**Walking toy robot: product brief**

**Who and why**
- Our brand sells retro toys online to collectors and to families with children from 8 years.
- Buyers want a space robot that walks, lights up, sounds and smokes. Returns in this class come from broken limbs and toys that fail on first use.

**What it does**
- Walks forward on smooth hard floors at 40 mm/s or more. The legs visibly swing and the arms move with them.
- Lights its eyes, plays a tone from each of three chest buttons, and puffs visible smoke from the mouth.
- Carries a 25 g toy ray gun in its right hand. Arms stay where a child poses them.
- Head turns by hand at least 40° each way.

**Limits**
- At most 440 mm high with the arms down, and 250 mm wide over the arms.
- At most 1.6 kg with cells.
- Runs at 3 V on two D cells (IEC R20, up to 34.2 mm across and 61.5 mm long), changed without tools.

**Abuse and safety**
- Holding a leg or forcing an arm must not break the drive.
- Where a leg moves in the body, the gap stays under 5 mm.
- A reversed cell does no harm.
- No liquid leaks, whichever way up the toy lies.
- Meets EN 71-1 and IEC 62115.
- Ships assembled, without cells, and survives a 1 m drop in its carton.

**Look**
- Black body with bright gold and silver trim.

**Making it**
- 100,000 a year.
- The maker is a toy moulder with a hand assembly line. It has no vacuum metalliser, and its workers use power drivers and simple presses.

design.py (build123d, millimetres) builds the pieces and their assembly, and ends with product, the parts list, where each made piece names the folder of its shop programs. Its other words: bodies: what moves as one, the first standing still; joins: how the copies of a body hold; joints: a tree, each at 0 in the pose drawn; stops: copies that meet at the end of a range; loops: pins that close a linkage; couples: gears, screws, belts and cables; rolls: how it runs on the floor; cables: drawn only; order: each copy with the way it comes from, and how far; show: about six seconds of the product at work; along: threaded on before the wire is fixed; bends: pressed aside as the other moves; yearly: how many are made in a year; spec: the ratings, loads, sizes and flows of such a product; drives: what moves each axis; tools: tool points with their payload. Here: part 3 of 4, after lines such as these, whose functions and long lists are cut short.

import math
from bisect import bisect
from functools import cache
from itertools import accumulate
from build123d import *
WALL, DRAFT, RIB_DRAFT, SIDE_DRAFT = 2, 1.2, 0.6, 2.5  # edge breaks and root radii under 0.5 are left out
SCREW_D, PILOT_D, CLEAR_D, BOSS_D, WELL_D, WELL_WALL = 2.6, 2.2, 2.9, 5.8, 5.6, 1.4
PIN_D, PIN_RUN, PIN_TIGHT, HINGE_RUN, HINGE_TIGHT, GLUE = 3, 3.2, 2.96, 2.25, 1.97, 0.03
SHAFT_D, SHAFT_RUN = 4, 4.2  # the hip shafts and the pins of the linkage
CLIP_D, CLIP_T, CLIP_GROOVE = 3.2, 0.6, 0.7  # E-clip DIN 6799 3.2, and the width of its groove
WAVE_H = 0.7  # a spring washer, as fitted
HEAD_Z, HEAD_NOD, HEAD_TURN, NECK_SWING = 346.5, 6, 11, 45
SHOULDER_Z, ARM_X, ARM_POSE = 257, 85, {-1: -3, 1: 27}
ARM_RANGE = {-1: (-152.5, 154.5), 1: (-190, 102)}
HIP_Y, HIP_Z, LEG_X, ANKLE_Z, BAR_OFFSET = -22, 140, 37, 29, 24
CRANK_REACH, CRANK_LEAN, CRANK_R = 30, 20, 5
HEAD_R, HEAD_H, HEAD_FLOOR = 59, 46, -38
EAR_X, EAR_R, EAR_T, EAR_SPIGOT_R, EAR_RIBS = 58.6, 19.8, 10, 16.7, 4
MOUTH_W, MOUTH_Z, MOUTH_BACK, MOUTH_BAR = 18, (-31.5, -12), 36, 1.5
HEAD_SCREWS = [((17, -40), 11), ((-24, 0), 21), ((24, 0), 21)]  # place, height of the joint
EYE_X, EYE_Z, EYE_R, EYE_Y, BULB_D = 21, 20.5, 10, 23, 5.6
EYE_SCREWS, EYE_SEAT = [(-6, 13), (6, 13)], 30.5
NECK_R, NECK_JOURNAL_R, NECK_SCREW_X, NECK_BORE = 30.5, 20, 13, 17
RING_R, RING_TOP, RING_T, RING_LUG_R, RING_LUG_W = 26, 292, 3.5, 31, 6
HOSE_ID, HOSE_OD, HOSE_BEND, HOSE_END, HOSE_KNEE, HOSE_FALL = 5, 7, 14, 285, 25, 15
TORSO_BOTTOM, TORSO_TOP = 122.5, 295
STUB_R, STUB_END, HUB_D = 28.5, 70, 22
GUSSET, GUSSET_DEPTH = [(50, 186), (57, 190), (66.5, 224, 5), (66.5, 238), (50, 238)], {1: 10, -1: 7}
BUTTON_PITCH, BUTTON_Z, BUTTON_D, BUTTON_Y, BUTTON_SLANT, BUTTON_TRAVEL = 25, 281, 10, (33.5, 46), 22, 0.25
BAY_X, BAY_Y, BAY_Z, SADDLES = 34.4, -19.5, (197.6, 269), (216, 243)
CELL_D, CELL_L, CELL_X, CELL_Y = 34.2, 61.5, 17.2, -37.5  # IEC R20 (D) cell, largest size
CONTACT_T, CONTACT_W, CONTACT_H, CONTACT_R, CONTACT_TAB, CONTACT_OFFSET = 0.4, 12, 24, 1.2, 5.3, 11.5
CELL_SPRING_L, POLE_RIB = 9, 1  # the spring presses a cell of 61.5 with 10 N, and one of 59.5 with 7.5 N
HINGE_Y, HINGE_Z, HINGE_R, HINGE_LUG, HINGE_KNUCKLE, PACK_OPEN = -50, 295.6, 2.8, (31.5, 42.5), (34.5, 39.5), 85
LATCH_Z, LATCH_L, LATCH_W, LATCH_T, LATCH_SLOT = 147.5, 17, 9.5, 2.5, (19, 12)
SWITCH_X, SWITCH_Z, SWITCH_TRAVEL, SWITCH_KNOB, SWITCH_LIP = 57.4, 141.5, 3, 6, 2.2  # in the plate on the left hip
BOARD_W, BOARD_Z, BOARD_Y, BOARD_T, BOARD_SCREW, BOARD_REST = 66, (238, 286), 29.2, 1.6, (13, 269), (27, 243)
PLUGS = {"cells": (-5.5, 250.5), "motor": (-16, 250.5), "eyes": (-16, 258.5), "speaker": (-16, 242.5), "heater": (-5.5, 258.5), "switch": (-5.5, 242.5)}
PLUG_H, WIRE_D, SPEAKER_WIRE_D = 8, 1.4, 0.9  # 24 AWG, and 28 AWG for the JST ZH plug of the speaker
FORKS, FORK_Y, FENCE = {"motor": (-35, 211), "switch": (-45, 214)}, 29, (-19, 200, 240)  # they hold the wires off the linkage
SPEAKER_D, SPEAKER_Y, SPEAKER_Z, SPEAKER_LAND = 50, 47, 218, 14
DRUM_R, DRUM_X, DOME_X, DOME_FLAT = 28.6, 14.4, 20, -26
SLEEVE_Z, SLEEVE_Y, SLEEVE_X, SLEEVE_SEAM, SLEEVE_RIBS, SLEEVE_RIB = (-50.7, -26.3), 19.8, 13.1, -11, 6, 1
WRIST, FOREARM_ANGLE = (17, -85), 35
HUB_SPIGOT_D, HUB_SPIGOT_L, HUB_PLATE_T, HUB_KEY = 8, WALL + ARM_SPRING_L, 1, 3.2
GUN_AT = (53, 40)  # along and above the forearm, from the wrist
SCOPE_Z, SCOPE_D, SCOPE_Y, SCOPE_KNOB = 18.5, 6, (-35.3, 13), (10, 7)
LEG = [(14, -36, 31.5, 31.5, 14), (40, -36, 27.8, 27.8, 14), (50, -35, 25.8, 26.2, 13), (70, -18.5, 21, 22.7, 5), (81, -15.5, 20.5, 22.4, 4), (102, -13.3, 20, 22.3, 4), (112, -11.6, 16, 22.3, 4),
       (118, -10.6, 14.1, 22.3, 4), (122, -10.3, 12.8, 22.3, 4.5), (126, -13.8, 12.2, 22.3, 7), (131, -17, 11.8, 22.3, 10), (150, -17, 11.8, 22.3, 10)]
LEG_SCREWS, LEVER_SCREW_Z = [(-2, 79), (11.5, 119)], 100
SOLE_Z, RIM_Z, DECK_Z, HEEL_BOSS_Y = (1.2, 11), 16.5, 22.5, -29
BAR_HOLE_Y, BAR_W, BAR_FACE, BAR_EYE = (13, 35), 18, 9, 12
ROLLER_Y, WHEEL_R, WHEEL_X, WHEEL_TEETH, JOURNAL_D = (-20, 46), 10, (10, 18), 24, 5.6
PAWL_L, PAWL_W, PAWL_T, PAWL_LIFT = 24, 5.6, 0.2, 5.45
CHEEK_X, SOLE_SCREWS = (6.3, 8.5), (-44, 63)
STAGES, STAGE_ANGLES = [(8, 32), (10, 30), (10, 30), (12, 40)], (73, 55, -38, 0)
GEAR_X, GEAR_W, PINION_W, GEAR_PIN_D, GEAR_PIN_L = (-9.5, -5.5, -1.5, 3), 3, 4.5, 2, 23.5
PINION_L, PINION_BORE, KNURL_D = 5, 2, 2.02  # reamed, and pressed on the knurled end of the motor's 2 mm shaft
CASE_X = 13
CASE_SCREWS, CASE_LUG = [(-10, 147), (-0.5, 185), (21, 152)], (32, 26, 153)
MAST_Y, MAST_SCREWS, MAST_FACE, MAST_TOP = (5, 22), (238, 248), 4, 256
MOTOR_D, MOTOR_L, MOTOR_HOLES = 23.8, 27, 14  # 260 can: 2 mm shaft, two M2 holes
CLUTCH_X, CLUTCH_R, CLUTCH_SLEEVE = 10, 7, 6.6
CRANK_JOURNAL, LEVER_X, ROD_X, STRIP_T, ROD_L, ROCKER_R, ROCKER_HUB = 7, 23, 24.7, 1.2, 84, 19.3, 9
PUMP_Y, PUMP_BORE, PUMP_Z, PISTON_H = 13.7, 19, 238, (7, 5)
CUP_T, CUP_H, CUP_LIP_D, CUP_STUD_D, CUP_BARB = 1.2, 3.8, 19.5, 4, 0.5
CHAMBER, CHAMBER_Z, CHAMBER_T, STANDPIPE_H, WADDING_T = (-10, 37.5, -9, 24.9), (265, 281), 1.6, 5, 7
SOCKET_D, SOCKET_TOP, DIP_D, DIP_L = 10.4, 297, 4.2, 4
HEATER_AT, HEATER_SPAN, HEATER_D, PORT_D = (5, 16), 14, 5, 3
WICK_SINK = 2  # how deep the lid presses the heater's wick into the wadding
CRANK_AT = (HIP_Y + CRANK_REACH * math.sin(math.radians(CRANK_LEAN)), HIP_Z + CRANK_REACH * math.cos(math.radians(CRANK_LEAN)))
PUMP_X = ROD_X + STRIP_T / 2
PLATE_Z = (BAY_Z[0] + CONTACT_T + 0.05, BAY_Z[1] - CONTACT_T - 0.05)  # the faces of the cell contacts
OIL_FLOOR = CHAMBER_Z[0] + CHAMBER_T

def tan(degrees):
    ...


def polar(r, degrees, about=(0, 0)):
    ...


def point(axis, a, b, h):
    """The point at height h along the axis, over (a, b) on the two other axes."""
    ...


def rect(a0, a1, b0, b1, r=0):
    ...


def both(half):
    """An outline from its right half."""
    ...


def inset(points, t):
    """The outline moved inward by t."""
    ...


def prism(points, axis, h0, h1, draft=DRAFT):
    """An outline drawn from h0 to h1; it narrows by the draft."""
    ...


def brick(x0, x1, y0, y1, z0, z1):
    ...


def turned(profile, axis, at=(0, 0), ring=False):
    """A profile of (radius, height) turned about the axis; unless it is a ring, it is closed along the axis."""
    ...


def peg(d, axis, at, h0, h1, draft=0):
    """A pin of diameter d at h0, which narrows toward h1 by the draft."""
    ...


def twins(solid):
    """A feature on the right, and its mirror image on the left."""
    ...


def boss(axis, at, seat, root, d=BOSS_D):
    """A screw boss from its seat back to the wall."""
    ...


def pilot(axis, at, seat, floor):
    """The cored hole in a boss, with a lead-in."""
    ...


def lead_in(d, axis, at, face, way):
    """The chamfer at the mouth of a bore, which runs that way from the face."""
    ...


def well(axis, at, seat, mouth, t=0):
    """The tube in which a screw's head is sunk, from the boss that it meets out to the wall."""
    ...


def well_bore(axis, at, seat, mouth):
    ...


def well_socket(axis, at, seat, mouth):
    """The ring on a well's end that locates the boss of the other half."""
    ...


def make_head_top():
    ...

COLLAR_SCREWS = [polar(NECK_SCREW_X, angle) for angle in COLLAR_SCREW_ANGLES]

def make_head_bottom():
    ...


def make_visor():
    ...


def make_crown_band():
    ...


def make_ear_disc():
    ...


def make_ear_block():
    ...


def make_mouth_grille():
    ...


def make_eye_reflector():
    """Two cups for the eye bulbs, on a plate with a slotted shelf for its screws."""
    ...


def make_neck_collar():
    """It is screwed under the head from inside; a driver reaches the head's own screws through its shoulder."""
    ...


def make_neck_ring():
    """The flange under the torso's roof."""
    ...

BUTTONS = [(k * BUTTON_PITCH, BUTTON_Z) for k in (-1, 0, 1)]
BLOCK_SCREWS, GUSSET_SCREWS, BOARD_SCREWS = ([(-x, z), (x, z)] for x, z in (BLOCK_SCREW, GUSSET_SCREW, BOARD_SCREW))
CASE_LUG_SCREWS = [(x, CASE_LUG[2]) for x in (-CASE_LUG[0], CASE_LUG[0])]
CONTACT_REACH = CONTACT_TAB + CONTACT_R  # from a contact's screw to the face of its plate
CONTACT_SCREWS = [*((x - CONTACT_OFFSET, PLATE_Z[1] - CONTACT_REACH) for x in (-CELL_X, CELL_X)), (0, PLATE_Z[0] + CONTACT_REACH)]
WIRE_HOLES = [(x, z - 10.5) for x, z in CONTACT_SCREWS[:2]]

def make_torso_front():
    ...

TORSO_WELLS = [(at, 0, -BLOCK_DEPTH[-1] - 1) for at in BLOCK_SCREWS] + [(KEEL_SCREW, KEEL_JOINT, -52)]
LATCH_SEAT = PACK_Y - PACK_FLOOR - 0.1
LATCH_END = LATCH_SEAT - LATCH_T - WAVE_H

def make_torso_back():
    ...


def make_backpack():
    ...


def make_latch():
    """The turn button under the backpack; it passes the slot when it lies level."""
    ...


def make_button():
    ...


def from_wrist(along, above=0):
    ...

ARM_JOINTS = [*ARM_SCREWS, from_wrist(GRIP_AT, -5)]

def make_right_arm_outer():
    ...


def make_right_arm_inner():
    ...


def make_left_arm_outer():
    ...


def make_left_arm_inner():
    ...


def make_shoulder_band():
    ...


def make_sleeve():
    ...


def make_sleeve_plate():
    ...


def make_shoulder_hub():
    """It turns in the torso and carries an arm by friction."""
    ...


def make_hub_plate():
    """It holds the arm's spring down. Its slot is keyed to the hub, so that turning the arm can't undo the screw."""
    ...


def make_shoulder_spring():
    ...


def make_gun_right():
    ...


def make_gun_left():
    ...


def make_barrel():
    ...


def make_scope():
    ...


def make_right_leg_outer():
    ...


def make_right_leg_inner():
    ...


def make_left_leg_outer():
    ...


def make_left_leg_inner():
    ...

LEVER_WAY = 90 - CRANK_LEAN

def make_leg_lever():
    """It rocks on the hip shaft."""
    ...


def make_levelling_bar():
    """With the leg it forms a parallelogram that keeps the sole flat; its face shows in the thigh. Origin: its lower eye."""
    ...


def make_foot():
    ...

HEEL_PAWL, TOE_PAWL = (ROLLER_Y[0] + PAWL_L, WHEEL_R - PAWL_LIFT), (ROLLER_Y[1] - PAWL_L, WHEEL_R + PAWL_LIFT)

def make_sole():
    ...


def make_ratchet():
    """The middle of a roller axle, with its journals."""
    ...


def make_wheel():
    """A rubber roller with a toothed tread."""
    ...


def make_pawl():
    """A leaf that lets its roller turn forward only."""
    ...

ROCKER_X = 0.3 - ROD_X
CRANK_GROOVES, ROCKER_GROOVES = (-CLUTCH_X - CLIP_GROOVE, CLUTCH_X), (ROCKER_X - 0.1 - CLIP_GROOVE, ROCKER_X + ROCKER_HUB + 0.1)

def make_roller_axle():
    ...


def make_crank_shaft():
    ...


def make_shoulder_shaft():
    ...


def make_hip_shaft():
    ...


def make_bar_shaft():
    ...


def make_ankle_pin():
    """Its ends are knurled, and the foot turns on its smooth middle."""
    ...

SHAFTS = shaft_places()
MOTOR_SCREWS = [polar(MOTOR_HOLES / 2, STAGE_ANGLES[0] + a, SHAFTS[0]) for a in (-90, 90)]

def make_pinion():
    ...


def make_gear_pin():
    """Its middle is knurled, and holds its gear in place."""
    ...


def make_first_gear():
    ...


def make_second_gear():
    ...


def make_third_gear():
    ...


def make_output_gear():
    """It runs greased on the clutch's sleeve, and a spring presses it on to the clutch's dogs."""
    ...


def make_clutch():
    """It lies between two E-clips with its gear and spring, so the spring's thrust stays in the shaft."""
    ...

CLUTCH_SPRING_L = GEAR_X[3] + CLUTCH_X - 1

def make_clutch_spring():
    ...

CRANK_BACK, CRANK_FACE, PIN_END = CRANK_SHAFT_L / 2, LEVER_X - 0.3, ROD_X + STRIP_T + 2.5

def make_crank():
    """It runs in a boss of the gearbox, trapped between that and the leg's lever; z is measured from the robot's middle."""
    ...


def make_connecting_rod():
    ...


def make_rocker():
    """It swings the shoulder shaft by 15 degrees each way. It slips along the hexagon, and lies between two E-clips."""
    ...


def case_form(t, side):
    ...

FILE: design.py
def case_half(side):
    shafts = [(HIP_Y, HIP_Z), (HIP_Y + BAR_OFFSET, HIP_Z)]
    x, y, z = CASE_LUG
    outer, bearing = side * CASE_X, CRANK_JOURNAL / 2
    with BuildPart() as case:
        add(case_form(0, side))
        add(prism(rect(y - 1.5, y + 1.5, z - 5, z + 5), "x", outer - side, side * (x + 4), RIB_DRAFT))
        add([peg(8.4, "x", at, outer, side * (LEG_X - LEG[-1][3] - 0.3), DRAFT) for at in shafts])
        add(peg(CRANK_JOURNAL + 2 * WALL, "x", CRANK_AT, outer, side * (CRANK_BACK - 0.3), DRAFT))
        if side > 0:
            mast = [(sum(MAST_Y) / 2, h) for h in MAST_SCREWS]
            add(case_form(WALL, side).cut(*(boss("x", at, 0, outer) for at in CASE_SCREWS), *(boss("x", at, MAST_FACE, outer) for at in mast)), mode=Mode.SUBTRACT)
            add([pilot("x", at, 0, CASE_X - 1.3) for at in CASE_SCREWS] + [pilot("x", at, MAST_FACE, CASE_X - 1.2) for at in mast], mode=Mode.SUBTRACT)
        else:
            add(turned([(MOTOR_D / 2 + 0.1, outer), (MOTOR_D / 2 + 0.3, outer - 5), (MOTOR_D / 2 + 1.5, outer - 5), (MOTOR_D / 2 + 1.7, outer)], "x", SHAFTS[0], ring=True))
            add(case_form(WALL, side).cut(*(well("x", at, 0, outer) for at in CASE_SCREWS)), mode=Mode.SUBTRACT)
            add([well_socket("x", at, 0, outer) for at in CASE_SCREWS])
            add([well_bore("x", at, 0, outer - 6) for at in CASE_SCREWS], mode=Mode.SUBTRACT)
            add([peg(6.3, "x", SHAFTS[0], 0, outer), *(peg(2.3, "x", at, 0, outer) for at in MOTOR_SCREWS)], mode=Mode.SUBTRACT)
        add([peg(4.4, "x", at, side * (CASE_X - WALL + 0.5), side * (CASE_X - 3.2)) for at in SHAFTS[1:4]])
        add([peg(GEAR_PIN_D + 0.1, "x", at, 0, side * (CASE_X - 0.85)) for at in SHAFTS[1:4]], mode=Mode.SUBTRACT)
        add(turned([(bearing + 0.02, 0), (bearing + 0.02, outer), (bearing + 0.11, side * CRANK_BACK)], "x", CRANK_AT), mode=Mode.SUBTRACT)
        add([peg(SHAFT_D + 0.15, "x", at, 0, side * 16) for at in shafts], mode=Mode.SUBTRACT)
        add([lead_in(SHAFT_D + 0.15, "x", at, side * (LEG_X - LEG[-1][3] - 0.3), -side) for at in shafts], mode=Mode.SUBTRACT)
        add(prism([(side * (x - 1.5), z - 1.45, 1.3), (side * (x + 5), z - 1.7), (side * (x + 5), z + 1.7), (side * (x - 1.5), z + 1.45, 1.3)], "y", y - 2, y + 2, 0), mode=Mode.SUBTRACT)
    return case.part


def make_gearbox_left():
    return case_half(-1)


def make_gearbox_right():
    return case_half(1)


# ---------------------------------------------------------------- smoke unit; none of it shows
def chamber_plan(t):
    return inset(rect(*CHAMBER, 6), t)


def pump_bore():
    return peg(PUMP_BORE + 0.5, "z", (PUMP_X, PUMP_Y), PUMP_Z, CHAMBER_Z[0], RIB_DRAFT).fuse(lead_in(PUMP_BORE + 0.5, "z", (PUMP_X, PUMP_Y), PUMP_Z, 1))


def air_port():
    return peg(PORT_D, "z", (PUMP_X, PUMP_Y), OIL_FLOOR + STANDPIPE_H + 1, CHAMBER_Z[0], RIB_DRAFT)


def make_smoke_chamber():
    """The oil chamber, with the pump's cylinder and a slotted fixing tab under it. Air comes up the standpipe, through a duckbill valve that keeps oil and smoke out of the pump."""
    z0, z1 = CHAMBER_Z
    pump, y = (PUMP_X, PUMP_Y), sum(MAST_Y) / 2
    with BuildPart() as chamber:
        add(prism(chamber_plan(-0.3), "z", z1, z0))
        add(prism(chamber_plan(1.3), "z", z1, OIL_FLOOR), mode=Mode.SUBTRACT)
        add(peg(PUMP_BORE + 3.1, "z", pump, z0, PUMP_Z, RIB_DRAFT))
        add(peg(PORT_D + 2.8, "z", pump, z0 + 1, OIL_FLOOR + STANDPIPE_H, DRAFT))
        add(prism(rect(MAST_FACE - WALL - 0.15, MAST_FACE + 0.08, y - 6, y + 6), "z", z0, MAST_SCREWS[0] - 4, RIB_DRAFT))
        add(prism([(y - 1.7, MAST_SCREWS[0] - 5), (y + 1.7, MAST_SCREWS[0] - 5), (y + 1.45, MAST_SCREWS[1] + 1.5, 1.3), (y - 1.45, MAST_SCREWS[1] + 1.5, 1.3)], "x", 0, MAST_FACE + 1, 0), mode=Mode.SUBTRACT)
        add([pump_bore(), air_port()], mode=Mode.SUBTRACT)
    return chamber.part


HEATER_LEADS = [(HEATER_AT[0] + way * HEATER_SPAN / 2, HEATER_AT[1]) for way in (-1, 1)]


def socket_bore():
    """A funnel, the taper in which the hose's end seals, and the dip tube."""
    r, seat = HOSE_OD / 2, HOSE_END - 0.5
    return turned([(r + 0.6, SOCKET_TOP), (r + 0.15, SOCKET_TOP - 1.5), (r - 0.2, seat), (DIP_D / 2, seat - 1.5), (DIP_D / 2 - 0.1, CHAMBER_Z[1] - DIP_L)], "z")


def head_rest():
    """Four fins that centre the neck ring and carry the head until the torso's roof lifts it off them."""
    r, seat = NECK_BORE / 2 - 0.5, RING_TOP - RING_T - 0.3
    cone = turned([(r + 1.9, CHAMBER_Z[1] + 1), (r + 1.8, seat), (r, seat), (r - 0.1, SOCKET_TOP - 3.5), (SOCKET_D / 2 - 0.6, SOCKET_TOP - 0.5)], "z")
    fin = cone & prism(rect(-12, 12, -0.75, 0.75), "z", CHAMBER_Z[1] + 1, SOCKET_TOP, RIB_DRAFT)
    return [fin.rotate(Axis.Z, angle) for angle in (-45, 45)]


def make_smoke_lid():
    """The hose turns inside its socket, on the neck's axis. Oil is dripped into the mouth with the robot tipped back; it and all condensate
    run down the hose and drop from the dip tube on to the wadding. Upside down, the dip tube stands above any free oil."""
    z = CHAMBER_Z[1]
    with BuildPart() as lid:
        add(prism(chamber_plan(-0.3), "z", z, z + CHAMBER_T, 0))
        add(prism(chamber_plan(1.4), "z", z, z - 1.5, 3).cut(prism(chamber_plan(2.7), "z", z + 1, z - 2, 0)))
        add([peg(SOCKET_D, "z", (0, 0), z + 1, SOCKET_TOP, RIB_DRAFT), *head_rest()])
        add([peg(d, "z", at, z, z - DIP_L, DRAFT) for d, at in ((DIP_D + 2.6, (0, 0)), *((3.4, at) for at in HEATER_LEADS))])
        add([socket_bore(), *(peg(1, "z", at, z - DIP_L, z + CHAMBER_T) for at in HEATER_LEADS)], mode=Mode.SUBTRACT)
    return lid.part


def wrist_pin_hole():
    return peg(SHAFT_RUN, "x", (0, 0), -PUMP_BORE / 2 - 1, PUMP_BORE / 2 + 1)


def make_wrist_pin():
    """It floats in the piston; the cylinder keeps it in."""
    with BuildPart() as pin:
        Cylinder(SHAFT_D / 2, PUMP_BORE - 1.2)
        chamfer(pin.edges().filter_by(GeomType.CIRCLE), 0.3)
    return pin.part


def make_piston():
    """Origin: its wrist pin."""
    (above, below), stud = PISTON_H, CUP_STUD_D / 2
    cheeks = twins(prism(rect(1, 2.4, -3.5, 3.5), "z", -below + 1, above, -RIB_DRAFT))
    with BuildPart() as piston:
        add(peg(PUMP_BORE - 0.1, "z", (0, 0), -below, above, RIB_DRAFT))
        add(peg(PUMP_BORE - 2.7, "z", (0, 0), -below, above - 1.5, DRAFT).cut(*cheeks), mode=Mode.SUBTRACT)
        add(wrist_pin_hole(), mode=Mode.SUBTRACT)
        add(turned([(stud, above), (stud, above + CUP_T), (stud + CUP_BARB, above + CUP_T), (stud + CUP_BARB - 0.05, above + CUP_T + 0.5), (stud - 0.4, above + CUP_T + 1.6)], "z"))
        add(peg(stud - 0.4, "z", (0, 0), above - 1.5, above + CUP_T + 0.2, DRAFT), mode=Mode.SUBTRACT)
    return piston.part


def cup_hollow():
    lip = CUP_LIP_D / 2
    return turned([(lip - 2, CUP_T), (lip - 0.7, CUP_H)], "z")


def make_piston_cup():
    """It is buttoned on the piston. Its lip seals the upstroke; on the downstroke it folds in and lets fresh air past, as in a bicycle pump."""
    lip = CUP_LIP_D / 2
    with BuildPart() as cup:
        add(turned([(lip - 1.4, 0), (lip, CUP_H - 0.4), (lip, CUP_H)], "z"))
        add(cup_hollow(), mode=Mode.SUBTRACT)
        Hole(CUP_STUD_D / 2 - 0.05)
    return cup.part


# ---------------------------------------------------------------- electrics; none of it shows
CONTACT_FOOT, CONTACT_EAR = (-7, 3.5), 4  # the foot along y, and how far it reaches past its screw


def contact_plate(x):
    """A tab that lies along +y from the foot, and the plate that rises from it against the end wall of the bay."""
    back = CONTACT_REACH + CONTACT_T
    profile = [(0, 0), (back, 0, CONTACT_R + CONTACT_T), (back, CONTACT_H), (CONTACT_REACH, CONTACT_H), (CONTACT_REACH, CONTACT_T, CONTACT_R), (0, CONTACT_T)]
    return prism(profile, "x", x - CONTACT_W / 2, x + CONTACT_W / 2, 0)


def contact(plates):
    with BuildPart() as strip:
        add(brick(min(plates[0] - CONTACT_W / 2, -CONTACT_EAR), plates[-1] + CONTACT_W / 2, *CONTACT_FOOT, 0, CONTACT_T))
        add([contact_plate(x) for x in plates])
        Cylinder(CLEAR_D / 2, 2, mode=Mode.SUBTRACT)
    return strip.part


def make_cell_contact():
    return contact([CONTACT_OFFSET])


def make_cell_bridge():
    return contact([-CELL_X, CELL_X])


def make_sound_board():
    """The bare board, seen from its parts' side; origin between its screws."""
    with BuildPart() as board:
        with BuildSketch():
            with Locations((0, sum(BOARD_Z) / 2 - BOARD_SCREW[1])):
                RectangleRounded(BOARD_W, BOARD_Z[1] - BOARD_Z[0], 3)
            with GridLocations(2 * BOARD_SCREW[0], 0, 2, 1):
                Circle(CLEAR_D / 2, mode=Mode.SUBTRACT)
        extrude(amount=BOARD_T)
    return board.part


# ---------------------------------------------------------------- bought parts
def tapping_screw(length):
    with BuildPart() as screw:
        add(turned([(0.25, -length), (SCREW_D / 2, 2.08 - length), (SCREW_D / 2, 0), (2.45, 0), (2.45, 1.25), (1.65, 2.16)], "z"))
        add([brick(-a, a, -b, b, 1, 3) for a, b in ((1.2, 0.3), (0.3, 1.2))], mode=Mode.SUBTRACT)
    return screw.part


def motor_screw():
    with BuildPart() as screw:
        add(turned([(1, -4), (1, 0), (2, 0), (2, 1), (1.3, 1.6)], "z"))
    return screw.part


def dowel(d, length):
    with BuildPart() as pin:
        Cylinder(d / 2, length, align=(Align.CENTER, Align.CENTER, Align.MIN))
        chamfer(pin.edges().filter_by(GeomType.CIRCLE), d / 10)
    return pin.part


def washer(bore, outside, t):
    with BuildPart() as disc:
        Cylinder(outside / 2, t, align=(Align.CENTER, Align.CENTER, Align.MIN))
        Hole(bore / 2)
    return disc.part


def retainer():
    """A push-on ring with six sprung teeth, drawn at their free bore."""
    with BuildPart() as ring:
        add(washer(SHAFT_D - 0.24, 9, NUT_T))
        with PolarLocations(0, 3, angular_range=180):
            Box(6.6, 0.6, 3 * NUT_T, mode=Mode.SUBTRACT)
    return ring.part


def e_clip():
    """It opens toward +x."""
    with BuildPart() as clip:
        add(washer(CLIP_D, 7, CLIP_T))
        add(brick(0, 4, -1.4, 1.4, 0, CLIP_T), mode=Mode.SUBTRACT)
    return clip.part

def motor_can():
    """z runs along the shaft from the front face."""
    with BuildPart() as can:
        add(turned([(4, -MOTOR_L - 2), (4, -MOTOR_L), (MOTOR_D / 2, -MOTOR_L, 1), (MOTOR_D / 2, 0, 1), (3.05, 0), (3.05, 1.8)], "z"))
        add([brick(x - 0.2, x + 0.2, -1, 1, -MOTOR_L, -MOTOR_L - 3) for x in (-8, 8)])
        add([peg(2.06, "z", (0, 0), -MOTOR_L, 2), *(peg(2, "z", (x, 0), 0, -3.5) for x in (-MOTOR_HOLES / 2, MOTOR_HOLES / 2))], mode=Mode.SUBTRACT)
    return can.part


def motor_rotor():
    with BuildPart() as rotor:
        add(peg(2, "z", (0, 0), 0.1 - MOTOR_L, 7.5))
        add(peg(KNURL_D, "z", (0, 0), 7.5 - PINION_L, 7.5))
    return rotor.part


def d_cell():
    with BuildPart() as cell:
        add(turned([(CELL_D / 2, 0, 1), (CELL_D / 2, CELL_L - 1.5, 1), (4.75, CELL_L - 1.5), (4.75, CELL_L)], "z"))
    return cell.part


def cell_spring():
    with BuildPart() as spring:
        add(turned([(6, 0), (3.5, CELL_SPRING_L)], "z"))
        add(turned([(5.2, 0), (2.9, CELL_SPRING_L - 0.8)], "z"), mode=Mode.SUBTRACT)
    return spring.part


def bulb():
    with BuildPart() as lamp:
        add(turned([(BULB_D / 2, 0), (BULB_D / 2, 11, 2.6), (0, 11)], "z"))
        add([peg(0.5, "z", (0, y), 0, -3) for y in (-1, 1)])
    return lamp.part


def speaker():
    with BuildPart() as unit:
        add(turned([(11, -14), (11, -9), (13, -9), (SPEAKER_D / 2 - 2, -2.5), (SPEAKER_D / 2, -2.5), (SPEAKER_D / 2, 0), (SPEAKER_D / 2 - 3, 0), (7, -6), (0, -4.5)], "z"))
        add(brick(-6, 6, -20, -14, -9, -4.5))
    return unit.part


def slide_switch():
    """z runs outward from the back of its frame, and y along its travel."""
    with BuildPart() as body:
        add([brick(-2.9, 2.9, -6, 6, -5.5, 0), brick(-2.9, 2.9, -9.8, 9.8, 0, 0.55), *(brick(-0.6, 0.6, y - 0.2, y + 0.2, -8.5, -5) for y in (-3, 0, 3))])
        add(brick(-1.55, 1.55, -1.5 - SWITCH_TRAVEL / 2, 1.5 + SWITCH_TRAVEL / 2, -2.5, 1), mode=Mode.SUBTRACT)
    return body.part


def switch_slider():
    with BuildPart() as slider:
        add(brick(-1.5, 1.5, -1.5, 1.5, -2.45, SWITCH_KNOB))
    return slider.part


def key_switch():
    with BuildPart() as body:
        add(brick(-3, 3, -3, 3, 0, 3.5))
        add(peg(3.4, "z", (0, 0), 1.5 - BUTTON_TRAVEL, 4), mode=Mode.SUBTRACT)
    return body.part


def key_plunger():
    with BuildPart() as plunger:
        add(peg(3.3, "z", (0, 0), 1.5, BUTTON_Y[0] - BOARD_Y))
    return plunger.part


def smoke_heater():
    """A PTC element in its wick, which is pressed into the wadding; z runs up from the chamber's floor."""
    axis, top = WADDING_T - WICK_SINK + HEATER_D / 2, CHAMBER_Z[1] + CHAMBER_T + 1.5 - OIL_FLOOR
    with BuildPart() as heater:
        add(peg(HEATER_D, "x", (0, axis), -HEATER_SPAN / 2 - 1, HEATER_SPAN / 2 + 1))
        add(twins(peg(0.9, "z", (HEATER_SPAN / 2, 0), axis, top)))
    return heater.part


def smoke_wadding():
    """It covers the chamber's floor and holds 7 ml, twenty fills, so that no oil lies free. Drawn with the dent that the wick makes."""
    with BuildPart() as pad:
        add(prism(chamber_plan(1.65), "z", 0, WADDING_T, 0))
        add([peg(8, "z", (PUMP_X, PUMP_Y), 0, WADDING_T), Pos(*HEATER_AT) * smoke_heater()], mode=Mode.SUBTRACT)
    return pad.part


def duckbill():
    """Drawn open, as on the pump's upstroke."""
    bill = lambda t: peg(7.4 - 2 * t, "z", (0, 0), 0, 12) & prism(both([(4.2 - t, -1), (4.2 - t, STANDPIPE_H), (2.2 - t, 12), (2.2 - t, 13)]), "y", -5, 5, 0)
    with BuildPart() as valve:
        add(bill(0))
        add(bill(0.9) & peg(5.4, "z", (0, 0), 0, 12), mode=Mode.SUBTRACT)
    return valve.part


def smoke_hose():
    """From its knee behind the mouth's nozzle it falls all the way to the neck."""
    z = sum(MOUTH_Z) / 2
    knee = Vector(0, HOSE_KNEE, z).rotate(Axis.X, -HEAD_NOD)
    with BuildPart() as hose:
        with BuildLine(Plane.YZ) as way:
            FilletPolyline((MOUTH_BACK - 1, z), (HOSE_KNEE, z), *(polar(h, 90 + HEAD_NOD) for h in (knee.Z - knee.Y * tan(HOSE_FALL), HOSE_END - HEAD_Z)), radius=HOSE_BEND)
        with BuildSketch(Plane((0, MOUTH_BACK - 1, z), z_dir=(0, 1, 0))):
            Circle(HOSE_OD / 2)
            Circle(HOSE_ID / 2, mode=Mode.SUBTRACT)
        sweep(path=way.line)
    return hose.part


# ---------------------------------------------------------------- places
def facing(axis, at, h, way, turn=0):
    """A place whose z points one way along the axis; its x is turned from the first of the other two axes."""
    return Plane(point(axis, *at, h), x_dir=point(axis, *polar(1, turn), 0), z_dir=point(axis, 0, 0, way)).location


def heading(a, b):
    return math.degrees(math.atan2(b[1] - a[1], b[0] - a[0]))


SIDES = {"Left": -1, "Right": 1}
SHOULDER_AT, HIP_AT, BAR_AT = (0, SHOULDER_Z), (HIP_Y, HIP_Z), (HIP_Y + BAR_OFFSET, HIP_Z)
CRANK_PIN = {s: polar(s * CRANK_R, LEVER_WAY, CRANK_AT) for s in (-1, 1)}
ROD_SPAN = math.dist(CRANK_PIN[-1], SHOULDER_AT)
ROCKER_TURN = heading(SHOULDER_AT, CRANK_PIN[-1]) + math.degrees(math.acos((ROD_SPAN ** 2 + ROCKER_R ** 2 - ROD_L ** 2) / (2 * ROD_SPAN * ROCKER_R)))
ROD_END = {-1: polar(ROCKER_R, ROCKER_TURN, SHOULDER_AT), 1: (PUMP_Y, CRANK_PIN[1][1] + math.sqrt(ROD_L ** 2 - (PUMP_Y - CRANK_PIN[1][0]) ** 2))}
HEAD = Pos(0, 0, HEAD_Z) * Rot(0, 0, HEAD_TURN) * Rot(-HEAD_NOD, 0, 0)
NECK = Pos(0, 0, RING_TOP) * Rot(0, 0, HEAD_TURN)
OUTWARD = {-1: Rot(0, 0, 180), 1: Location()}
ARM = {s: Pos(s * ARM_X, *SHOULDER_AT) * Rot(ARM_POSE[s], 0, 0) for s in (-1, 1)}
HUB = {s: Pos(s * (ARM_X - DRUM_X), *SHOULDER_AT) * Rot(ROCKER_TURN, 0, 0) * OUTWARD[s] * Plane.YZ.location for s in (-1, 1)}
GUN = ARM[1] * Pos(0, *from_wrist(*GUN_AT)) * Rot(FOREARM_ANGLE - 90, 0, 0)
LEG_AT = {s: Pos(s * LEG_X, HIP_Y, 0) for s in (-1, 1)}
MOTOR = facing("x", SHAFTS[0], -CASE_X, 1, STAGE_ANGLES[0] + 90)
ROLLERS = [LEG_AT[s] * Pos(0, y, WHEEL_R) for s in (-1, 1) for y in ROLLER_Y]
BAR_PIN_L, NUT_T = 20, 0.8
HIP_NUT_X, BAR_NUT_X, ROD_NUT_X = LEG_X + LEG[-1][2] + 0.2, LEG_X + BAR_EYE / 2 + 0.3, ROD_X + STRIP_T + 0.3

if __name__ == "__main__":
    screw_8, screw_14, push_nut, clip = tapping_screw(8), tapping_screw(14), retainer(), e_clip()
    ear_disc, ear_block, lamp, button, key, plunger = make_ear_disc(), make_ear_block(), bulb(), make_button(), key_switch(), key_plunger()
    band_ring, sleeve, sleeve_plate, hub = make_shoulder_band(), make_sleeve(), make_sleeve_plate(), make_shoulder_hub()
    arm_spring, hub_plate = make_shoulder_spring(), make_hub_plate()
    lever, bar, foot, sole, pawl = make_leg_lever(), make_levelling_bar(), make_foot(), make_sole(), make_pawl()
    axle, ratchet, wheel = make_roller_axle(), make_ratchet(), make_wheel()
    crank, rod, cell, cell_contact, m2_screw = make_crank(), make_connecting_rod(), d_cell(), make_cell_contact(), motor_screw()
    conical_spring = cell_spring()
    gear_pin, hinge_pin, ankle_pin, bar_pin = make_gear_pin(), dowel(GEAR_PIN_D, 12), make_ankle_pin(), dowel(PIN_D, BAR_PIN_L)
    assembly = Compound(children=[
        Location() * make_torso_front(),  # Torso front-1
        Location() * make_torso_back(),  # Torso back-1
        *[facing("y", at, seat - WALL, -1) * screw_8 for at, seat, _ in TORSO_WELLS],  # Torso screw
        *[facing("y", at, -GUSSET_DEPTH[-1], -1) * screw_14 for at in GUSSET_SCREWS],  # Gusset screw
        Location() * make_backpack(),  # Backpack-1
        *[facing("x", (HINGE_Y, HINGE_Z), s * (HINGE_LUG[1] + 0.5), -s) * hinge_pin for s in (-1, 1)],  # Hinge pin
        facing("y", (0, LATCH_Z), LATCH_SEAT, -1) * make_latch(),  # Latch-1
        facing("y", (0, LATCH_Z), LATCH_SEAT - LATCH_T, -1) * washer(5.3, 10, WAVE_H),  # Latch spring-1
        facing("y", (0, LATCH_Z), LATCH_END, -1) * washer(3.2, 9, 0.8),  # Latch washer-1
        facing("y", (0, LATCH_Z), LATCH_END - 0.8, -1) * screw_8,  # Latch screw-1
        facing("z", (-CELL_X, CELL_Y), PLATE_Z[1] - CELL_L, 1) * cell,  # Cell-1
        facing("z", (CELL_X, CELL_Y), PLATE_Z[0] + CELL_L, -1) * cell,  # Cell-2
        *[facing("y", at, BAY_Y, -1) * cell_contact for at in CONTACT_SCREWS[:2]],  # Cell contact
        facing("y", CONTACT_SCREWS[2], BAY_Y, -1, 180) * make_cell_bridge(),  # Cell bridge-1
        *[facing("z", (s * CELL_X, CELL_Y), z, -s) * conical_spring for s, z in zip((-1, 1), PLATE_Z)],  # Cell spring
        *[facing("y", at, BAY_Y - CONTACT_T, -1) * screw_8 for at in CONTACT_SCREWS],  # Contact screw
        facing("x", (0, SWITCH_Z), -SWITCH_X, -1) * slide_switch(),  # Main switch-1
        facing("x", (0, SWITCH_Z - SWITCH_TRAVEL / 2), -SWITCH_X, -1) * switch_slider(),  # Switch slider-1
        facing("y", (0, BOARD_SCREW[1]), BOARD_Y - BOARD_T, 1, 180) * make_sound_board(),  # Sound board-1
        *[facing("y", at, BOARD_Y - BOARD_T, -1) * screw_8 for at in BOARD_SCREWS],  # Board screw
        *[facing("y", at, BOARD_Y, 1) * key for at in BUTTONS],  # Key switch
        *[facing("y", at, BOARD_Y, 1) * plunger for at in BUTTONS],  # Key plunger
        *[Pos(x, BUTTON_Y[0], z) * button for x, z in BUTTONS],  # Button
        facing("y", (0, SPEAKER_Z), SPEAKER_Y, 1) * speaker(),  # Speaker-1
        HEAD * make_head_top(),  # Head top-1
        HEAD * make_head_bottom(),  # Head bottom-1
        *[HEAD * facing("z", at, seat - WALL, -1) * screw_8 for at, seat in HEAD_SCREWS],  # Head screw
        HEAD * make_visor(),  # Visor-1
        HEAD * make_crown_band(),  # Crown band-1
        *[HEAD * OUTWARD[s] * Pos(EAR_X, 0, 0) * ear_disc for s in (-1, 1)],  # Ear disc
        *[HEAD * OUTWARD[s] * Pos(EAR_X, 0, 0) * ear_block for s in (-1, 1)],  # Ear block
        HEAD * make_mouth_grille(),  # Mouth grille-1
        HEAD * smoke_hose(),  # Smoke hose-1
        HEAD * make_eye_reflector(),  # Eye reflector-1
        *[HEAD * facing("z", at, EYE_SEAT - WALL, -1) * screw_8 for at in EYE_SCREWS],  # Reflector screw
        *[HEAD * facing("y", (x, EYE_Z), EYE_Y - 12, 1) * lamp for x in (-EYE_X, EYE_X)],  # Eye bulb
        NECK * make_neck_collar(),  # Neck collar-1
        *[NECK * Pos(*at, HEAD_Z + HEAD_FLOOR + WALL - RING_TOP) * screw_8 for at in COLLAR_SCREWS],  # Collar screw
        NECK * make_neck_ring(),  # Neck ring-1
        NECK * washer(41, 51, WAVE_H),  # Neck spring-1
        *[NECK * facing("z", (x, 0), -RING_T, -1) * screw_14 for x in (-NECK_SCREW_X, NECK_SCREW_X)],  # Neck screw
        ARM[-1] * make_left_arm_outer(),  # Left arm outer-1
        ARM[-1] * make_left_arm_inner(),  # Left arm inner-1
        ARM[1] * make_right_arm_outer(),  # Right arm outer-1
        ARM[1] * make_right_arm_inner(),  # Right arm inner-1
        *[ARM[s] * facing("x", at, -s * WALL, -s) * screw_8 for s in (-1, 1) for at in ARM_JOINTS],  # Arm screw
        *[ARM[s] * OUTWARD[s] * band_ring for s in (-1, 1)],  # Shoulder band
        *[ARM[s] * OUTWARD[s] * Pos(SLEEVE_SEAM, 0, 0) * sleeve for s in (-1, 1)],  # Sleeve
        *[ARM[s] * OUTWARD[s] * Pos(SLEEVE_SEAM, 0, 0) * sleeve_plate for s in (-1, 1)],  # Sleeve plate
        *[HUB[s] * hub for s in (-1, 1)],  # Shoulder hub
        *[HUB[s] * Pos(0, 0, WALL) * arm_spring for s in (-1, 1)],  # Shoulder spring
        *[HUB[s] * Pos(0, 0, HUB_SPIGOT_L) * hub_plate for s in (-1, 1)],  # Hub plate
        *[HUB[s] * Pos(0, 0, HUB_SPIGOT_L + HUB_PLATE_T) * screw_14 for s in (-1, 1)],  # Hub screw
        facing("x", SHOULDER_AT, 0, 1, ROCKER_TURN) * make_shoulder_shaft(),  # Shoulder shaft-1
        facing("x", SHOULDER_AT, ROCKER_X, -1, ROCKER_TURN) * make_rocker(),  # Rocker-1
        *[facing("x", SHOULDER_AT, x + (CLIP_GROOVE - CLIP_T) / 2, 1) * clip for x in ROCKER_GROOVES],  # Rocker clip
        facing("x", ROD_END[-1], -ROD_NUT_X, -1) * push_nut,  # Rocker nut-1
        GUN * make_gun_right(),  # Gun right-1
        GUN * make_gun_left(),  # Gun left-1
        GUN * make_barrel(),  # Barrel-1
        GUN * Pos(0, 0, SCOPE_Z) * make_scope(),  # Scope-1
        LEG_AT[-1] * make_left_leg_outer(),  # Left leg outer-1
        LEG_AT[-1] * make_left_leg_inner(),  # Left leg inner-1
        LEG_AT[1] * make_right_leg_outer(),  # Right leg outer-1
        LEG_AT[1] * make_right_leg_inner(),  # Right leg inner-1
        *[LEG_AT[s] * facing("x", at, -s * WALL, -s) * screw_8 for s in (-1, 1) for at in LEG_SCREWS],  # Leg screw
        *[facing("x", HIP_AT, x, 1) * lever for x in (-LEVER_X - STRIP_T, LEVER_X)],  # Leg lever
        *[facing("x", (HIP_Y, LEVER_SCREW_Z), s * (LEVER_X + STRIP_T), s) * screw_8 for s in (-1, 1)],  # Lever screw
        *[LEG_AT[s] * facing("x", (0, ANKLE_Z), 0, 1) * ankle_pin for s in (-1, 1)],  # Ankle pin
        *[LEG_AT[s] * Pos(0, BAR_OFFSET, ANKLE_Z) * bar for s in (-1, 1)],  # Levelling bar
        *[LEG_AT[s] * facing("x", (BAR_OFFSET, ANKLE_Z), -BAR_PIN_L / 2, 1) * bar_pin for s in (-1, 1)],  # Bar pin
        *[LEG_AT[s] * foot for s in (-1, 1)],  # Foot
        *[LEG_AT[s] * sole for s in (-1, 1)],  # Sole
        *[LEG_AT[s] * facing("z", (0, y), SOLE_Z[1] - WALL, -1) * screw_8 for s in (-1, 1) for y in SOLE_SCREWS],  # Sole screw
        *[LEG_AT[s] * facing("z", (0, y), z, way, 90 * way) * pawl for s in (-1, 1) for (y, z), way in ((HEEL_PAWL, -1), (TOE_PAWL, 1))],  # Pawl
        *[LEG_AT[s] * facing("z", (0, y), z + way * PAWL_T, way) * screw_8 for s in (-1, 1) for (y, z), way in ((HEEL_PAWL, -1), (TOE_PAWL, 1))],  # Pawl screw
        *[at * Plane.YZ.location * axle for at in ROLLERS],  # Roller axle
        *[at * Plane.YZ.location * ratchet for at in ROLLERS],  # Ratchet
        *[at * facing("x", (0, 0), s * WHEEL_X[0], s) * wheel for at in ROLLERS for s in (-1, 1)],  # Wheel
        Location() * make_gearbox_left(),  # Gearbox left-1
        Location() * make_gearbox_right(),  # Gearbox right-1
        *[facing("x", at, -WALL, -1) * screw_8 for at in CASE_SCREWS],  # Gearbox screw
        *[facing("y", at, CASE_LUG[1] - 1.3, -1) * screw_14 for at in CASE_LUG_SCREWS],  # Mounting screw
        MOTOR * motor_can(),  # Motor-1
        MOTOR * motor_rotor(),  # Motor rotor-1
        *[facing("x", at, WALL - CASE_X, 1) * m2_screw for at in MOTOR_SCREWS],  # Motor screw
        facing("x", SHAFTS[0], GEAR_X[0] - 1, 1, STAGE_ANGLES[0] + 180) * make_pinion(),  # Pinion-1
        facing("x", SHAFTS[1], GEAR_X[0], 1) * make_first_gear(),  # First gear-1
        facing("x", SHAFTS[2], GEAR_X[1], 1) * make_second_gear(),  # Second gear-1
        facing("x", SHAFTS[3], GEAR_X[2], 1) * make_third_gear(),  # Third gear-1
        *[facing("x", at, 0, 1) * gear_pin for at in SHAFTS[1:4]],  # Gear pin
        facing("x", CRANK_AT, GEAR_X[3], 1) * make_output_gear(),  # Output gear-1
        facing("x", CRANK_AT, GEAR_X[3] + GEAR_W, 1, LEVER_WAY) * make_clutch(),  # Clutch-1
        facing("x", CRANK_AT, GEAR_X[3] - CLUTCH_SPRING_L, 1) * make_clutch_spring(),  # Clutch spring-1
        facing("x", CRANK_AT, -CLUTCH_X, 1) * washer(5.3, 10, 1),  # Clutch washer-1
        *[facing("x", CRANK_AT, s * CLUTCH_X, s) * clip for s in (-1, 1)],  # Clutch clip
        facing("x", CRANK_AT, 0, 1, LEVER_WAY) * make_crank_shaft(),  # Crank shaft-1
        *[facing("x", CRANK_AT, 0, s, heading(CRANK_AT, CRANK_PIN[s])) * crank for s in (-1, 1)],  # Crank
        *[facing("x", CRANK_PIN[s], s * ROD_X, s, heading(CRANK_PIN[s], ROD_END[s])) * rod for s in (-1, 1)],  # Connecting rod
        *[facing("x", CRANK_PIN[s], s * ROD_NUT_X, s) * push_nut for s in (-1, 1)],  # Crank nut
        facing("x", HIP_AT, 0, 1) * make_hip_shaft(),  # Hip shaft-1
        facing("x", BAR_AT, 0, 1) * make_bar_shaft(),  # Bar shaft-1
        *[facing("x", at, s * x, s) * push_nut for at, x in ((HIP_AT, HIP_NUT_X), (BAR_AT, BAR_NUT_X)) for s in (-1, 1)],  # Shaft nut
        Location() * make_smoke_chamber(),  # Smoke chamber-1
        Location() * make_smoke_lid(),  # Smoke lid-1
        Pos(*HEATER_AT, OIL_FLOOR) * smoke_heater(),  # Smoke heater-1
        Pos(0, 0, OIL_FLOOR) * smoke_wadding(),  # Smoke wadding-1
        Pos(PUMP_X, PUMP_Y, OIL_FLOOR) * duckbill(),  # Smoke valve-1
        *[facing("x", (sum(MAST_Y) / 2, z), MAST_FACE - WALL, -1) * screw_8 for z in MAST_SCREWS],  # Chamber screw
        Pos(PUMP_X, *ROD_END[1]) * make_piston(),  # Piston-1
        Pos(PUMP_X, *ROD_END[1]) * Pos(0, 0, PISTON_H[0]) * make_piston_cup(),  # Piston cup-1
        facing("x", ROD_END[1], PUMP_X, 1) * make_wrist_pin(),  # Wrist pin-1
    ])


# ---------------------------------------------------------------- product
def made(material, finish, *names, **more):
    return {n: {"folder": n.lower().replace(" ", "_"), "material": material, "finish": finish, **more} for n in names}


def bought(what, *names, **more):
    return {n: {"bought": what, **more} for n in names}


def copies(name, *numbers):
    return [f"{name}-{n}" for n in numbers]


def first(*names):
    return [f"{name}-1" for name in names]


def put(names, way, travel):
    return {"put": [names] if isinstance(names, str) else names, "from": list(way), "travel": travel}


def put_round(names, *moves):
    """moves: the way out, from the piece's place."""
    return {"put": names, "path": [list(move) for move in moves]}


def turned_way(place, way):
    return tuple((place * Pos(way)).position - place.position)


def hinge(name, on, moves, at, axis=(1, 0, 0), **more):
    return {"name": name, "type": "hinge", "on": on, "moves": moves, "at": list(at), "axis": list(axis), **more}


def lead(colour, points, sheath="plastic", d=WIRE_D):
    """A wire through points; those above the neck ring turn with the head."""
    points = [Vector(p) for p in points]
    runs = [(b - a).normalized() for a, b in zip(points, points[1:])]
    ways = [runs[0], *(a + b for a, b in zip(runs, runs[1:])), runs[-1]]
    return {"d": d, "finish": f"{colour} {sheath}", "through": [["head" if p.Z > TORSO_TOP else "torso", list(p), list(way.normalized())] for p, way in zip(points, ways)]}


def pair(plug, colour, way, *tails, sheath="plastic", d=WIRE_D):
    """Two wires from a plug on the board: side by side along a way, then each to its own terminal."""
    x, z = PLUGS[plug]
    start = [(x, BOARD_Y - BOARD_T - PLUG_H - out, z) for out in (0, 2)]
    return [lead(c, [*(Vector(p) + (s, 0, 0) for p in start), *(Vector(p) + Vector(0.6, 0.5, 0.3) * s for p in way), *tail], sheath, d) for c, s, tail in zip((colour, "black"), (-1, 1), tails)]


def in_fork(plug, way):
    """A pair's run through its fork, upward (1) or downward (-1)."""
    x, z = FORKS[plug]
    return [(x, FORK_Y, z + way * step) for step in (-4, 0, 4)]


def within(place, *points):
    return [(place * Pos(p)).position for p in points]


def to_contact(k):
    """Through the floor of the bay, to the foot of a contact."""
    x, z = WIRE_HOLES[k]
    return [(x, BAY_Y + 4, z - 0.5), (x, BAY_Y, z), (x, BAY_Y - 2.4, z + 2.2), (x, BAY_Y - CONTACT_T - WIRE_D / 2, z + 5.5)]


LEFT, RIGHT, FRONT, BACK, UP, DOWN = (-1, 0, 0), (1, 0, 0), (0, 1, 0), (0, -1, 0), (0, 0, 1), (0, 0, -1)
BLACK, GOLD, SILVER, RED, WHITE = "#141416 plastic", "gold", "chrome", "#d8202c plastic", "#ece8dc plastic"
RATIO = math.prod(wheel / pinion for pinion, wheel in STAGES)
MOTOR_NAME = "DC motor 260 with knurled shaft, 3 V, 1 mN m at 6000 rpm"

pieces = {
    **made("ABS", BLACK, "Torso front", "Torso back", "Backpack", "Latch", "Head top", "Head bottom", "Ear block", "Neck collar", "Neck ring", "Sole", "Levelling bar"),
    **made("ABS", BLACK, *(f"{side} {limb} {shell}" for side in SIDES for limb in ("arm", "leg") for shell in ("outer", "inner"))),
    **made("ABS", GOLD, "Crown band", "Ear disc", "Mouth grille", "Shoulder band", "Sleeve", "Sleeve plate", "Foot"),
    **made("ABS", SILVER, "Gun right", "Gun left", "Eye reflector"),
    **made("ABS", RED, "Barrel", "Scope"),
    **made("ABS", "#f0d428 plastic", "Button"),
    **made("PA6", "#9c2a22 plastic", "Gearbox left", "Gearbox right"),
    **made("PA6", WHITE, "Clutch"),
    **made("PS", "#c80f2e clear plastic", "Visor"),
    **made("acetal (POM)", WHITE, "First gear", "Second gear", "Third gear", "Output gear", "Crank", "Rocker", "Shoulder hub", "Ratchet", "Piston", "Wrist pin"),
    **made("PPS-GF40", "#8a7a5c plastic", "Smoke chamber", "Smoke lid"),
    **made("rubber NR", "black rubber", "Wheel"),
    **made("rubber NBR", "black rubber", "Piston cup"),
    **made("brass C360", "brass", "Pinion"),
    **made("steel DC01", "zinc steel", "Leg lever", "Connecting rod", "Hub plate"),
    **made("stainless steel 303", "stainless steel", "Roller axle", "Crank shaft", "Shoulder shaft"),
    **made("stainless steel 304", "stainless steel", "Ankle pin"),
    **made("alloy steel 42CrMo4", "blackened steel", "Hip shaft", "Bar shaft"),
    **made("cold-heading steel C10C", "nickel", "Gear pin"),
    **made("stainless spring steel 301", "stainless steel", "Pawl", flexible=True),
    **made("phosphor bronze", "nickel", "Cell contact", "Cell bridge"),
    **made("spring steel", "steel", "Clutch spring", "Shoulder spring"),
    **made("FR4", "green", "Sound board"),
    **bought("TAPPING 2.6x8", *(f"{n} screw" for n in ("Latch", "Contact", "Board", "Head", "Collar", "Reflector", "Arm", "Leg", "Lever", "Sole", "Pawl", "Gearbox", "Chamber"))),
    **bought("TAPPING 2.6x8", "Torso screw", finish="blackened steel"),
    **bought("TAPPING 2.6x14", "Gusset screw", finish="blackened steel"),
    **bought("TAPPING 2.6x14", "Mounting screw", "Hub screw", "Neck screw"),
    **bought("ISO7045 M2x4", "Motor screw"),  # set with thread lock
    **bought("grooved pin ISO 8745, 2 x 12", "Hinge pin", material="mild steel S235", finish="blackened steel"),
    **bought(f"centre-grooved pin ISO 8742, 3 x {BAR_PIN_L}", "Bar pin", material="mild steel S235", finish="zinc steel"),
    **bought("DIN6799 3.2", "Clutch clip", "Rocker clip"),
    **bought("toothed push-on retainer 4 x 9", "Shaft nut", "Crank nut", "Rocker nut", material="spring steel", finish="blackened steel", flexible=True),
    **bought("curved spring washer 5.3 x 10 x 0.15, 1.3 high when free, 7 N at 0.7", "Latch spring", material="spring steel", finish="blackened steel", flexible=True),
    **bought("wave spring washer 41 x 51 x 0.2, 1.6 high when free, 4 N at 0.7", "Neck spring", material="spring steel", finish="blackened steel", flexible=True),
    **bought("ISO7089 M5", "Clutch washer"),
    **bought("large washer ISO7093 M3", "Latch washer", material="mild steel S235", finish="blackened steel"),
    **bought("silicone hose 5 x 7", "Smoke hose", material="silicone", finish="clear"),
    **bought(MOTOR_NAME, "Motor", finish="zinc steel", grams=27, threads=[{"male": False, "d": 2, "pitch": 0.4, "from": [x, 0, 0], "to": [x, 0, -3.5]} for x in (-MOTOR_HOLES / 2, MOTOR_HOLES / 2)]),
    **bought(MOTOR_NAME, "Motor rotor", finish="steel", grams=0.8),
    **bought("D cell R20, alkaline 1.5 V", "Cell", finish="#b8742c paint", grams=140),
    **bought("conical battery spring for D cells, 12 x 17 free, wire 0.8, 10 N at 9", "Cell spring", material="spring steel", finish="nickel", flexible=True, grams=0.6),
    **bought("wire-ended flasher bulb T1-3/4, 3 V 0.5 W", "Eye bulb", material="glass", finish="clear", grams=0.5),
    **bought("speaker 50 mm, 8 ohm 0.5 W", "Speaker", finish="zinc steel", grams=22),
    **bought("PTC smoke heater 3.9 ohm, 3 V 2.3 W, self-limiting at 190 C wet or dry, in a glass-fibre wick", "Smoke heater", finish="white", grams=2),
    **bought("glass-fibre wadding for smoke units, 7 thick", "Smoke wadding", material="glass fibre", finish="white", grams=1.1),
    **bought("duckbill check valve for a 5.5 spigot, FKM, opens at 1 mbar", "Smoke valve", material="rubber FKM", finish="black rubber"),
    **bought("slide switch 3 A, detented", "Main switch", finish="zinc steel", grams=1.5),
    **bought("slide switch 3 A, detented", "Switch slider", finish=BLACK, grams=0.2),
    **bought("tactile switch 6 x 6 x 4.3, spring return", "Key switch", "Key plunger", finish=BLACK, grams=0.15),
}

bodies = {
    "torso": first("Torso front", "Torso back"),
    "backpack": first("Backpack"),
    "latch": first("Latch"),
    "switch": first("Switch slider"),
    **{f"button {n}": [f"Button-{n}", f"Key plunger-{n}"] for n in (1, 2, 3)},
    "head": first("Head top", "Head bottom", "Visor", "Crown band", "Mouth grille", "Smoke hose", "Eye reflector", "Neck collar", "Neck ring", "Neck spring") + copies("Head screw", 1, 2, 3) + [c for n in ("Ear disc", "Ear block", "Reflector screw", "Eye bulb", "Collar screw", "Neck screw") for c in copies(n, 1, 2)],
    **{f"cell {n}": [f"Cell-{n}"] for n in (1, 2)},
    "rotor": first("Motor rotor", "Pinion"),
    **{f"{name.lower()} gear": [f"{name} gear-1", f"Gear pin-{k + 1}"] for k, name in enumerate(("First", "Second", "Third"))},
    "crank": first("Crank shaft", "Output gear", "Clutch", "Clutch spring", "Clutch washer") + [c for n in ("Crank", "Crank nut", "Clutch clip") for c in copies(n, 1, 2)],
    "arm rod": ["Connecting rod-1"],
    "pump rod": ["Connecting rod-2"],
    "piston": first("Piston", "Piston cup", "Wrist pin"),
    "shoulders": first("Shoulder shaft", "Rocker", "Rocker nut") + [c for n in ("Shoulder hub", "Shoulder spring", "Hub plate", "Hub screw", "Rocker clip") for c in copies(n, 1, 2)],
}

joins = [
    # Shells and trim are cemented; the heater's leads and the bulbs are bedded in silicone
    *([a, b, "glue"] for a, b in (("Visor-1", "Head top-1"), ("Crown band-1", "Head top-1"), ("Mouth grille-1", "Head bottom-1"), ("Speaker-1", "Torso front-1"), ("Smoke heater-1", "Smoke lid-1"), ("Gun left-1", "Gun right-1"), ("Scope-1", "Gun right-1"), ("Barrel-1", "Gun right-1"))),
    *([f"{a}-1", f"{b}-1", "press"] for a, b in (("Smoke hose", "Mouth grille"), ("Pinion", "Motor rotor"), ("Clutch", "Crank shaft"), ("Smoke valve", "Smoke chamber"))),
    ["Piston cup-1", "Piston-1", "snap"],
    ["Cell spring-1", "Cell bridge-1", "solder"],
    ["Cell spring-2", "Cell contact-2", "solder"],
    *([f"Gear pin-{k + 1}", f"{name} gear-1", "press"] for k, name in enumerate(("First", "Second", "Third"))),
    # The retainers are clips whose sprung teeth bite into their pins
    *([f"Shaft nut-{k + 1}", shaft, "clamp"] for k, shaft in enumerate(first("Hip shaft", "Hip shaft", "Bar shaft", "Bar shaft"))),
    *([f"{name} nut-{n}", f"{name}-{n}", "clamp"] for name, n in (("Rocker", 1), ("Crank", 1), ("Crank", 2))),
    *([f"Key switch-{n}", "Sound board-1", "solder"] for n in (1, 2, 3)),
    ["Smoke lid-1", "Smoke chamber-1", "weld"],  # ultrasonic; the ridge that melts is left out
]

joints = [
    hinge("crank", "torso", "crank", (0, *CRANK_AT)),
    *(hinge(name, "torso", name, (0, *at)) for name, at in zip(("rotor", "first gear", "second gear", "third gear"), SHAFTS)),
    hinge("shoulders", "torso", "shoulders", (0, *SHOULDER_AT)),
    hinge("arm rod", "crank", "arm rod", (-PUMP_X, *CRANK_PIN[-1])),
    hinge("pump rod", "crank", "pump rod", (PUMP_X, *CRANK_PIN[1])),
    {"name": "pump", "type": "slide", "on": "torso", "moves": "piston", "at": [PUMP_X, *ROD_END[1]], "axis": UP, "range": [-11, 0.5]},
    hinge("neck", "torso", "head", (0, 0, TORSO_TOP), UP, range=[-NECK_SWING - HEAD_TURN, NECK_SWING - HEAD_TURN], holds_by=first("Neck spring", "Torso back")),
    hinge("latch", "torso", "latch", (0, LATCH_SEAT, LATCH_Z), FRONT, holds_by=first("Latch spring", "Latch")),
    hinge("backpack", "torso", "backpack", (0, HINGE_Y, HINGE_Z), LEFT, range=[0, PACK_OPEN], after={"latch": 90}, holds_by="hand"),
    *({"name": f"cell {n}", "type": "slide", "on": "torso", "moves": f"cell {n}", "at": [x, CELL_Y, sum(PLATE_Z) / 2], "axis": BACK, "range": [0, 45], "comes_out": True,
       "after": {"latch": 90, "backpack": PACK_OPEN}, "holds_by": [f"Cell spring-{n}", f"Cell-{n}"]} for n, x in ((1, -CELL_X), (2, CELL_X))),
    {"name": "switch", "type": "slide", "on": "torso", "moves": "switch", "at": [-SWITCH_X, 0, SWITCH_Z], "axis": UP, "range": [0, SWITCH_TRAVEL], "holds_by": first("Switch slider", "Main switch")},
    *({"name": f"button {k + 1}", "type": "slide", "on": "torso", "moves": f"button {k + 1}", "at": [x, BUTTON_Y[0], z], "axis": BACK, "range": [0, BUTTON_TRAVEL], "holds_by": "hand"} for k, (x, z) in enumerate(BUTTONS)),
]

loops = [{"between": ["arm rod", "shoulders"], "at": [-PUMP_X, *ROD_END[-1]], "axis": RIGHT}, {"between": ["pump rod", "piston"], "at": [PUMP_X, *ROD_END[1]], "axis": RIGHT}]
stops = [{"joint": "neck", "at": way * NECK_SWING - HEAD_TURN, "between": first("Neck ring", "Torso back")} for way in (-1, 1)]
limb_steps, rollers = [], []

for n, (Side, s) in enumerate(SIDES.items(), 1):
    side, out, inward, two = Side.lower(), (s, 0, 0), (-s, 0, 0), (2 * n - 1, 2 * n)
    arm_outer, arm_inner, leg_outer, leg_inner = first(*(f"{Side} {limb} {shell}" for limb in ("arm", "leg") for shell in ("outer", "inner")))
    arm_screws, gun = copies("Arm screw", 3 * n - 2, 3 * n - 1, 3 * n), first("Gun right", "Gun left", "Barrel", "Scope") * (s > 0)
    bodies[f"{side} arm"] = [arm_outer, arm_inner, f"Shoulder band-{n}", f"Sleeve-{n}", f"Sleeve plate-{n}", *arm_screws, *gun]
    bodies[f"{side} leg"] = [leg_outer, leg_inner, f"Leg lever-{n}", f"Lever screw-{n}", f"Ankle pin-{n}", *copies("Leg screw", *two)]
    bodies[f"{side} foot"] = [f"Foot-{n}", f"Sole-{n}", *(c for name in ("Sole screw", "Pawl", "Pawl screw") for c in copies(name, *two))]
    bodies[f"{side} bar"] = [f"Levelling bar-{n}", f"Bar pin-{n}"]
    joints += [
        hinge(f"{side} arm", "shoulders", f"{side} arm", (s * STUB_END, *SHOULDER_AT), range=list(ARM_RANGE[s]), holds_by=[f"Shoulder spring-{n}", arm_inner]),
        hinge(f"{side} hip", "torso", f"{side} leg", (s * LEG_X, *HIP_AT)),
        hinge(f"{side} ankle", f"{side} leg", f"{side} foot", (s * LEG_X, HIP_Y, ANKLE_Z)),
        hinge(f"{side} bar", "torso", f"{side} bar", (s * LEG_X, *BAR_AT)),
    ]
    loops += [
        {"between": [f"{side} leg", "crank"], "type": "slot", "at": [s * (LEVER_X + STRIP_T / 2), *CRANK_PIN[s]], "axis": RIGHT, "along": [0, *polar(1, LEVER_WAY)]},
        {"between": [f"{side} bar", f"{side} foot"], "at": [s * LEG_X, BAR_AT[0], ANKLE_Z], "axis": RIGHT},
    ]
    joins += [[f"Eye bulb-{n}", "Eye reflector-1", "glue"], [f"Ear disc-{n}", "Head top-1", "glue"], [f"Ear block-{n}", f"Ear disc-{n}", "glue"], [f"Shoulder band-{n}", arm_inner, "glue"], [f"Sleeve plate-{n}", f"Sleeve-{n}", "glue"]]
    joins += [[f"{a}-{n}", b, "press"] for a, b in (("Hinge pin", "Torso back-1"), ("Crank", "Crank shaft-1"), ("Shoulder hub", "Shoulder shaft-1"), ("Bar pin", f"Levelling bar-{n}"), ("Ankle pin", leg_inner), ("Ankle pin", leg_outer))]
    for k, end in zip(two, ("heel", "toe")):
        name, wheels = f"{side} {end} roller", copies("Wheel", 2 * k - 1, 2 * k)
        bodies[name] = [f"Roller axle-{k}", f"Ratchet-{k}", *wheels]
        joints.append(hinge(name, f"{side} foot", name, ROLLERS[k - 1].position))
        joins += [[c, f"Roller axle-{k}", "press"] for c in bodies[name][1:]]
        rollers.append([name, *wheels])
        limb_steps.append({"group": name, "steps": [{"put": [f"Ratchet-{k}"]}, put(f"Roller axle-{k}", RIGHT, 40), put(wheels[0], LEFT, 15), put(wheels[1], RIGHT, 15)]})
    limb_steps += [
        {"group": f"{side} foot", "steps": [
            {"put": [f"Sole-{n}"]}, put(f"@{side} heel roller", UP, 45), put(f"@{side} toe roller", UP, 45),
            put(f"Pawl-{two[0]}", DOWN, 10), put(f"Pawl screw-{two[0]}", DOWN, 15), put(f"Pawl-{two[1]}", UP, 25), put(f"Pawl screw-{two[1]}", UP, 35),
            put(f"Levelling bar-{n}", UP, 20), put(f"Bar pin-{n}", out, 45), put(f"Foot-{n}", UP, 140), put(copies("Sole screw", *two), DOWN, 20)]},
        {"group": f"{side} leg", "steps": [
            {"put": [leg_inner]}, put(f"Leg lever-{n}", out, 25), put(f"Lever screw-{n}", out, 30), put(f"Ankle pin-{n}", out, 40),
            put(f"@{side} foot", out, 70), put(leg_outer, out, 50), put(copies("Leg screw", *two), inward, 45)]},
        {"group": f"{side} arm", "steps": [
            {"put": [arm_inner]}, put(f"Shoulder hub-{n}", inward, 20), put(f"Shoulder spring-{n}", out, 20), put(f"Hub plate-{n}", out, 20), put(f"Hub screw-{n}", out, 25),
            *[put("@gun", out, 30)] * (s > 0), put(arm_outer, out, 30), put(arm_screws, inward, 35), put(f"Shoulder band-{n}", inward, 35), put(f"Sleeve-{n}", out, 40), put(f"Sleeve plate-{n}", inward, 20)]},
    ]

HEAD_LEFT, HEAD_RIGHT, HEAD_FRONT, HEAD_BACK, HEAD_UP, HEAD_DOWN = (turned_way(HEAD, way) for way in (LEFT, RIGHT, FRONT, BACK, UP, DOWN))
order = [
    {"group": "gun", "steps": [{"put": ["Gun right-1"]}, put("Barrel-1", LEFT, 20), put("Gun left-1", LEFT, 20), put("Scope-1", turned_way(GUN, BACK), 75)]},
    *limb_steps,
    {"group": "eyes", "steps": [{"put": ["Eye reflector-1"]}, put(copies("Eye bulb", 1, 2), HEAD_BACK, 20)]},
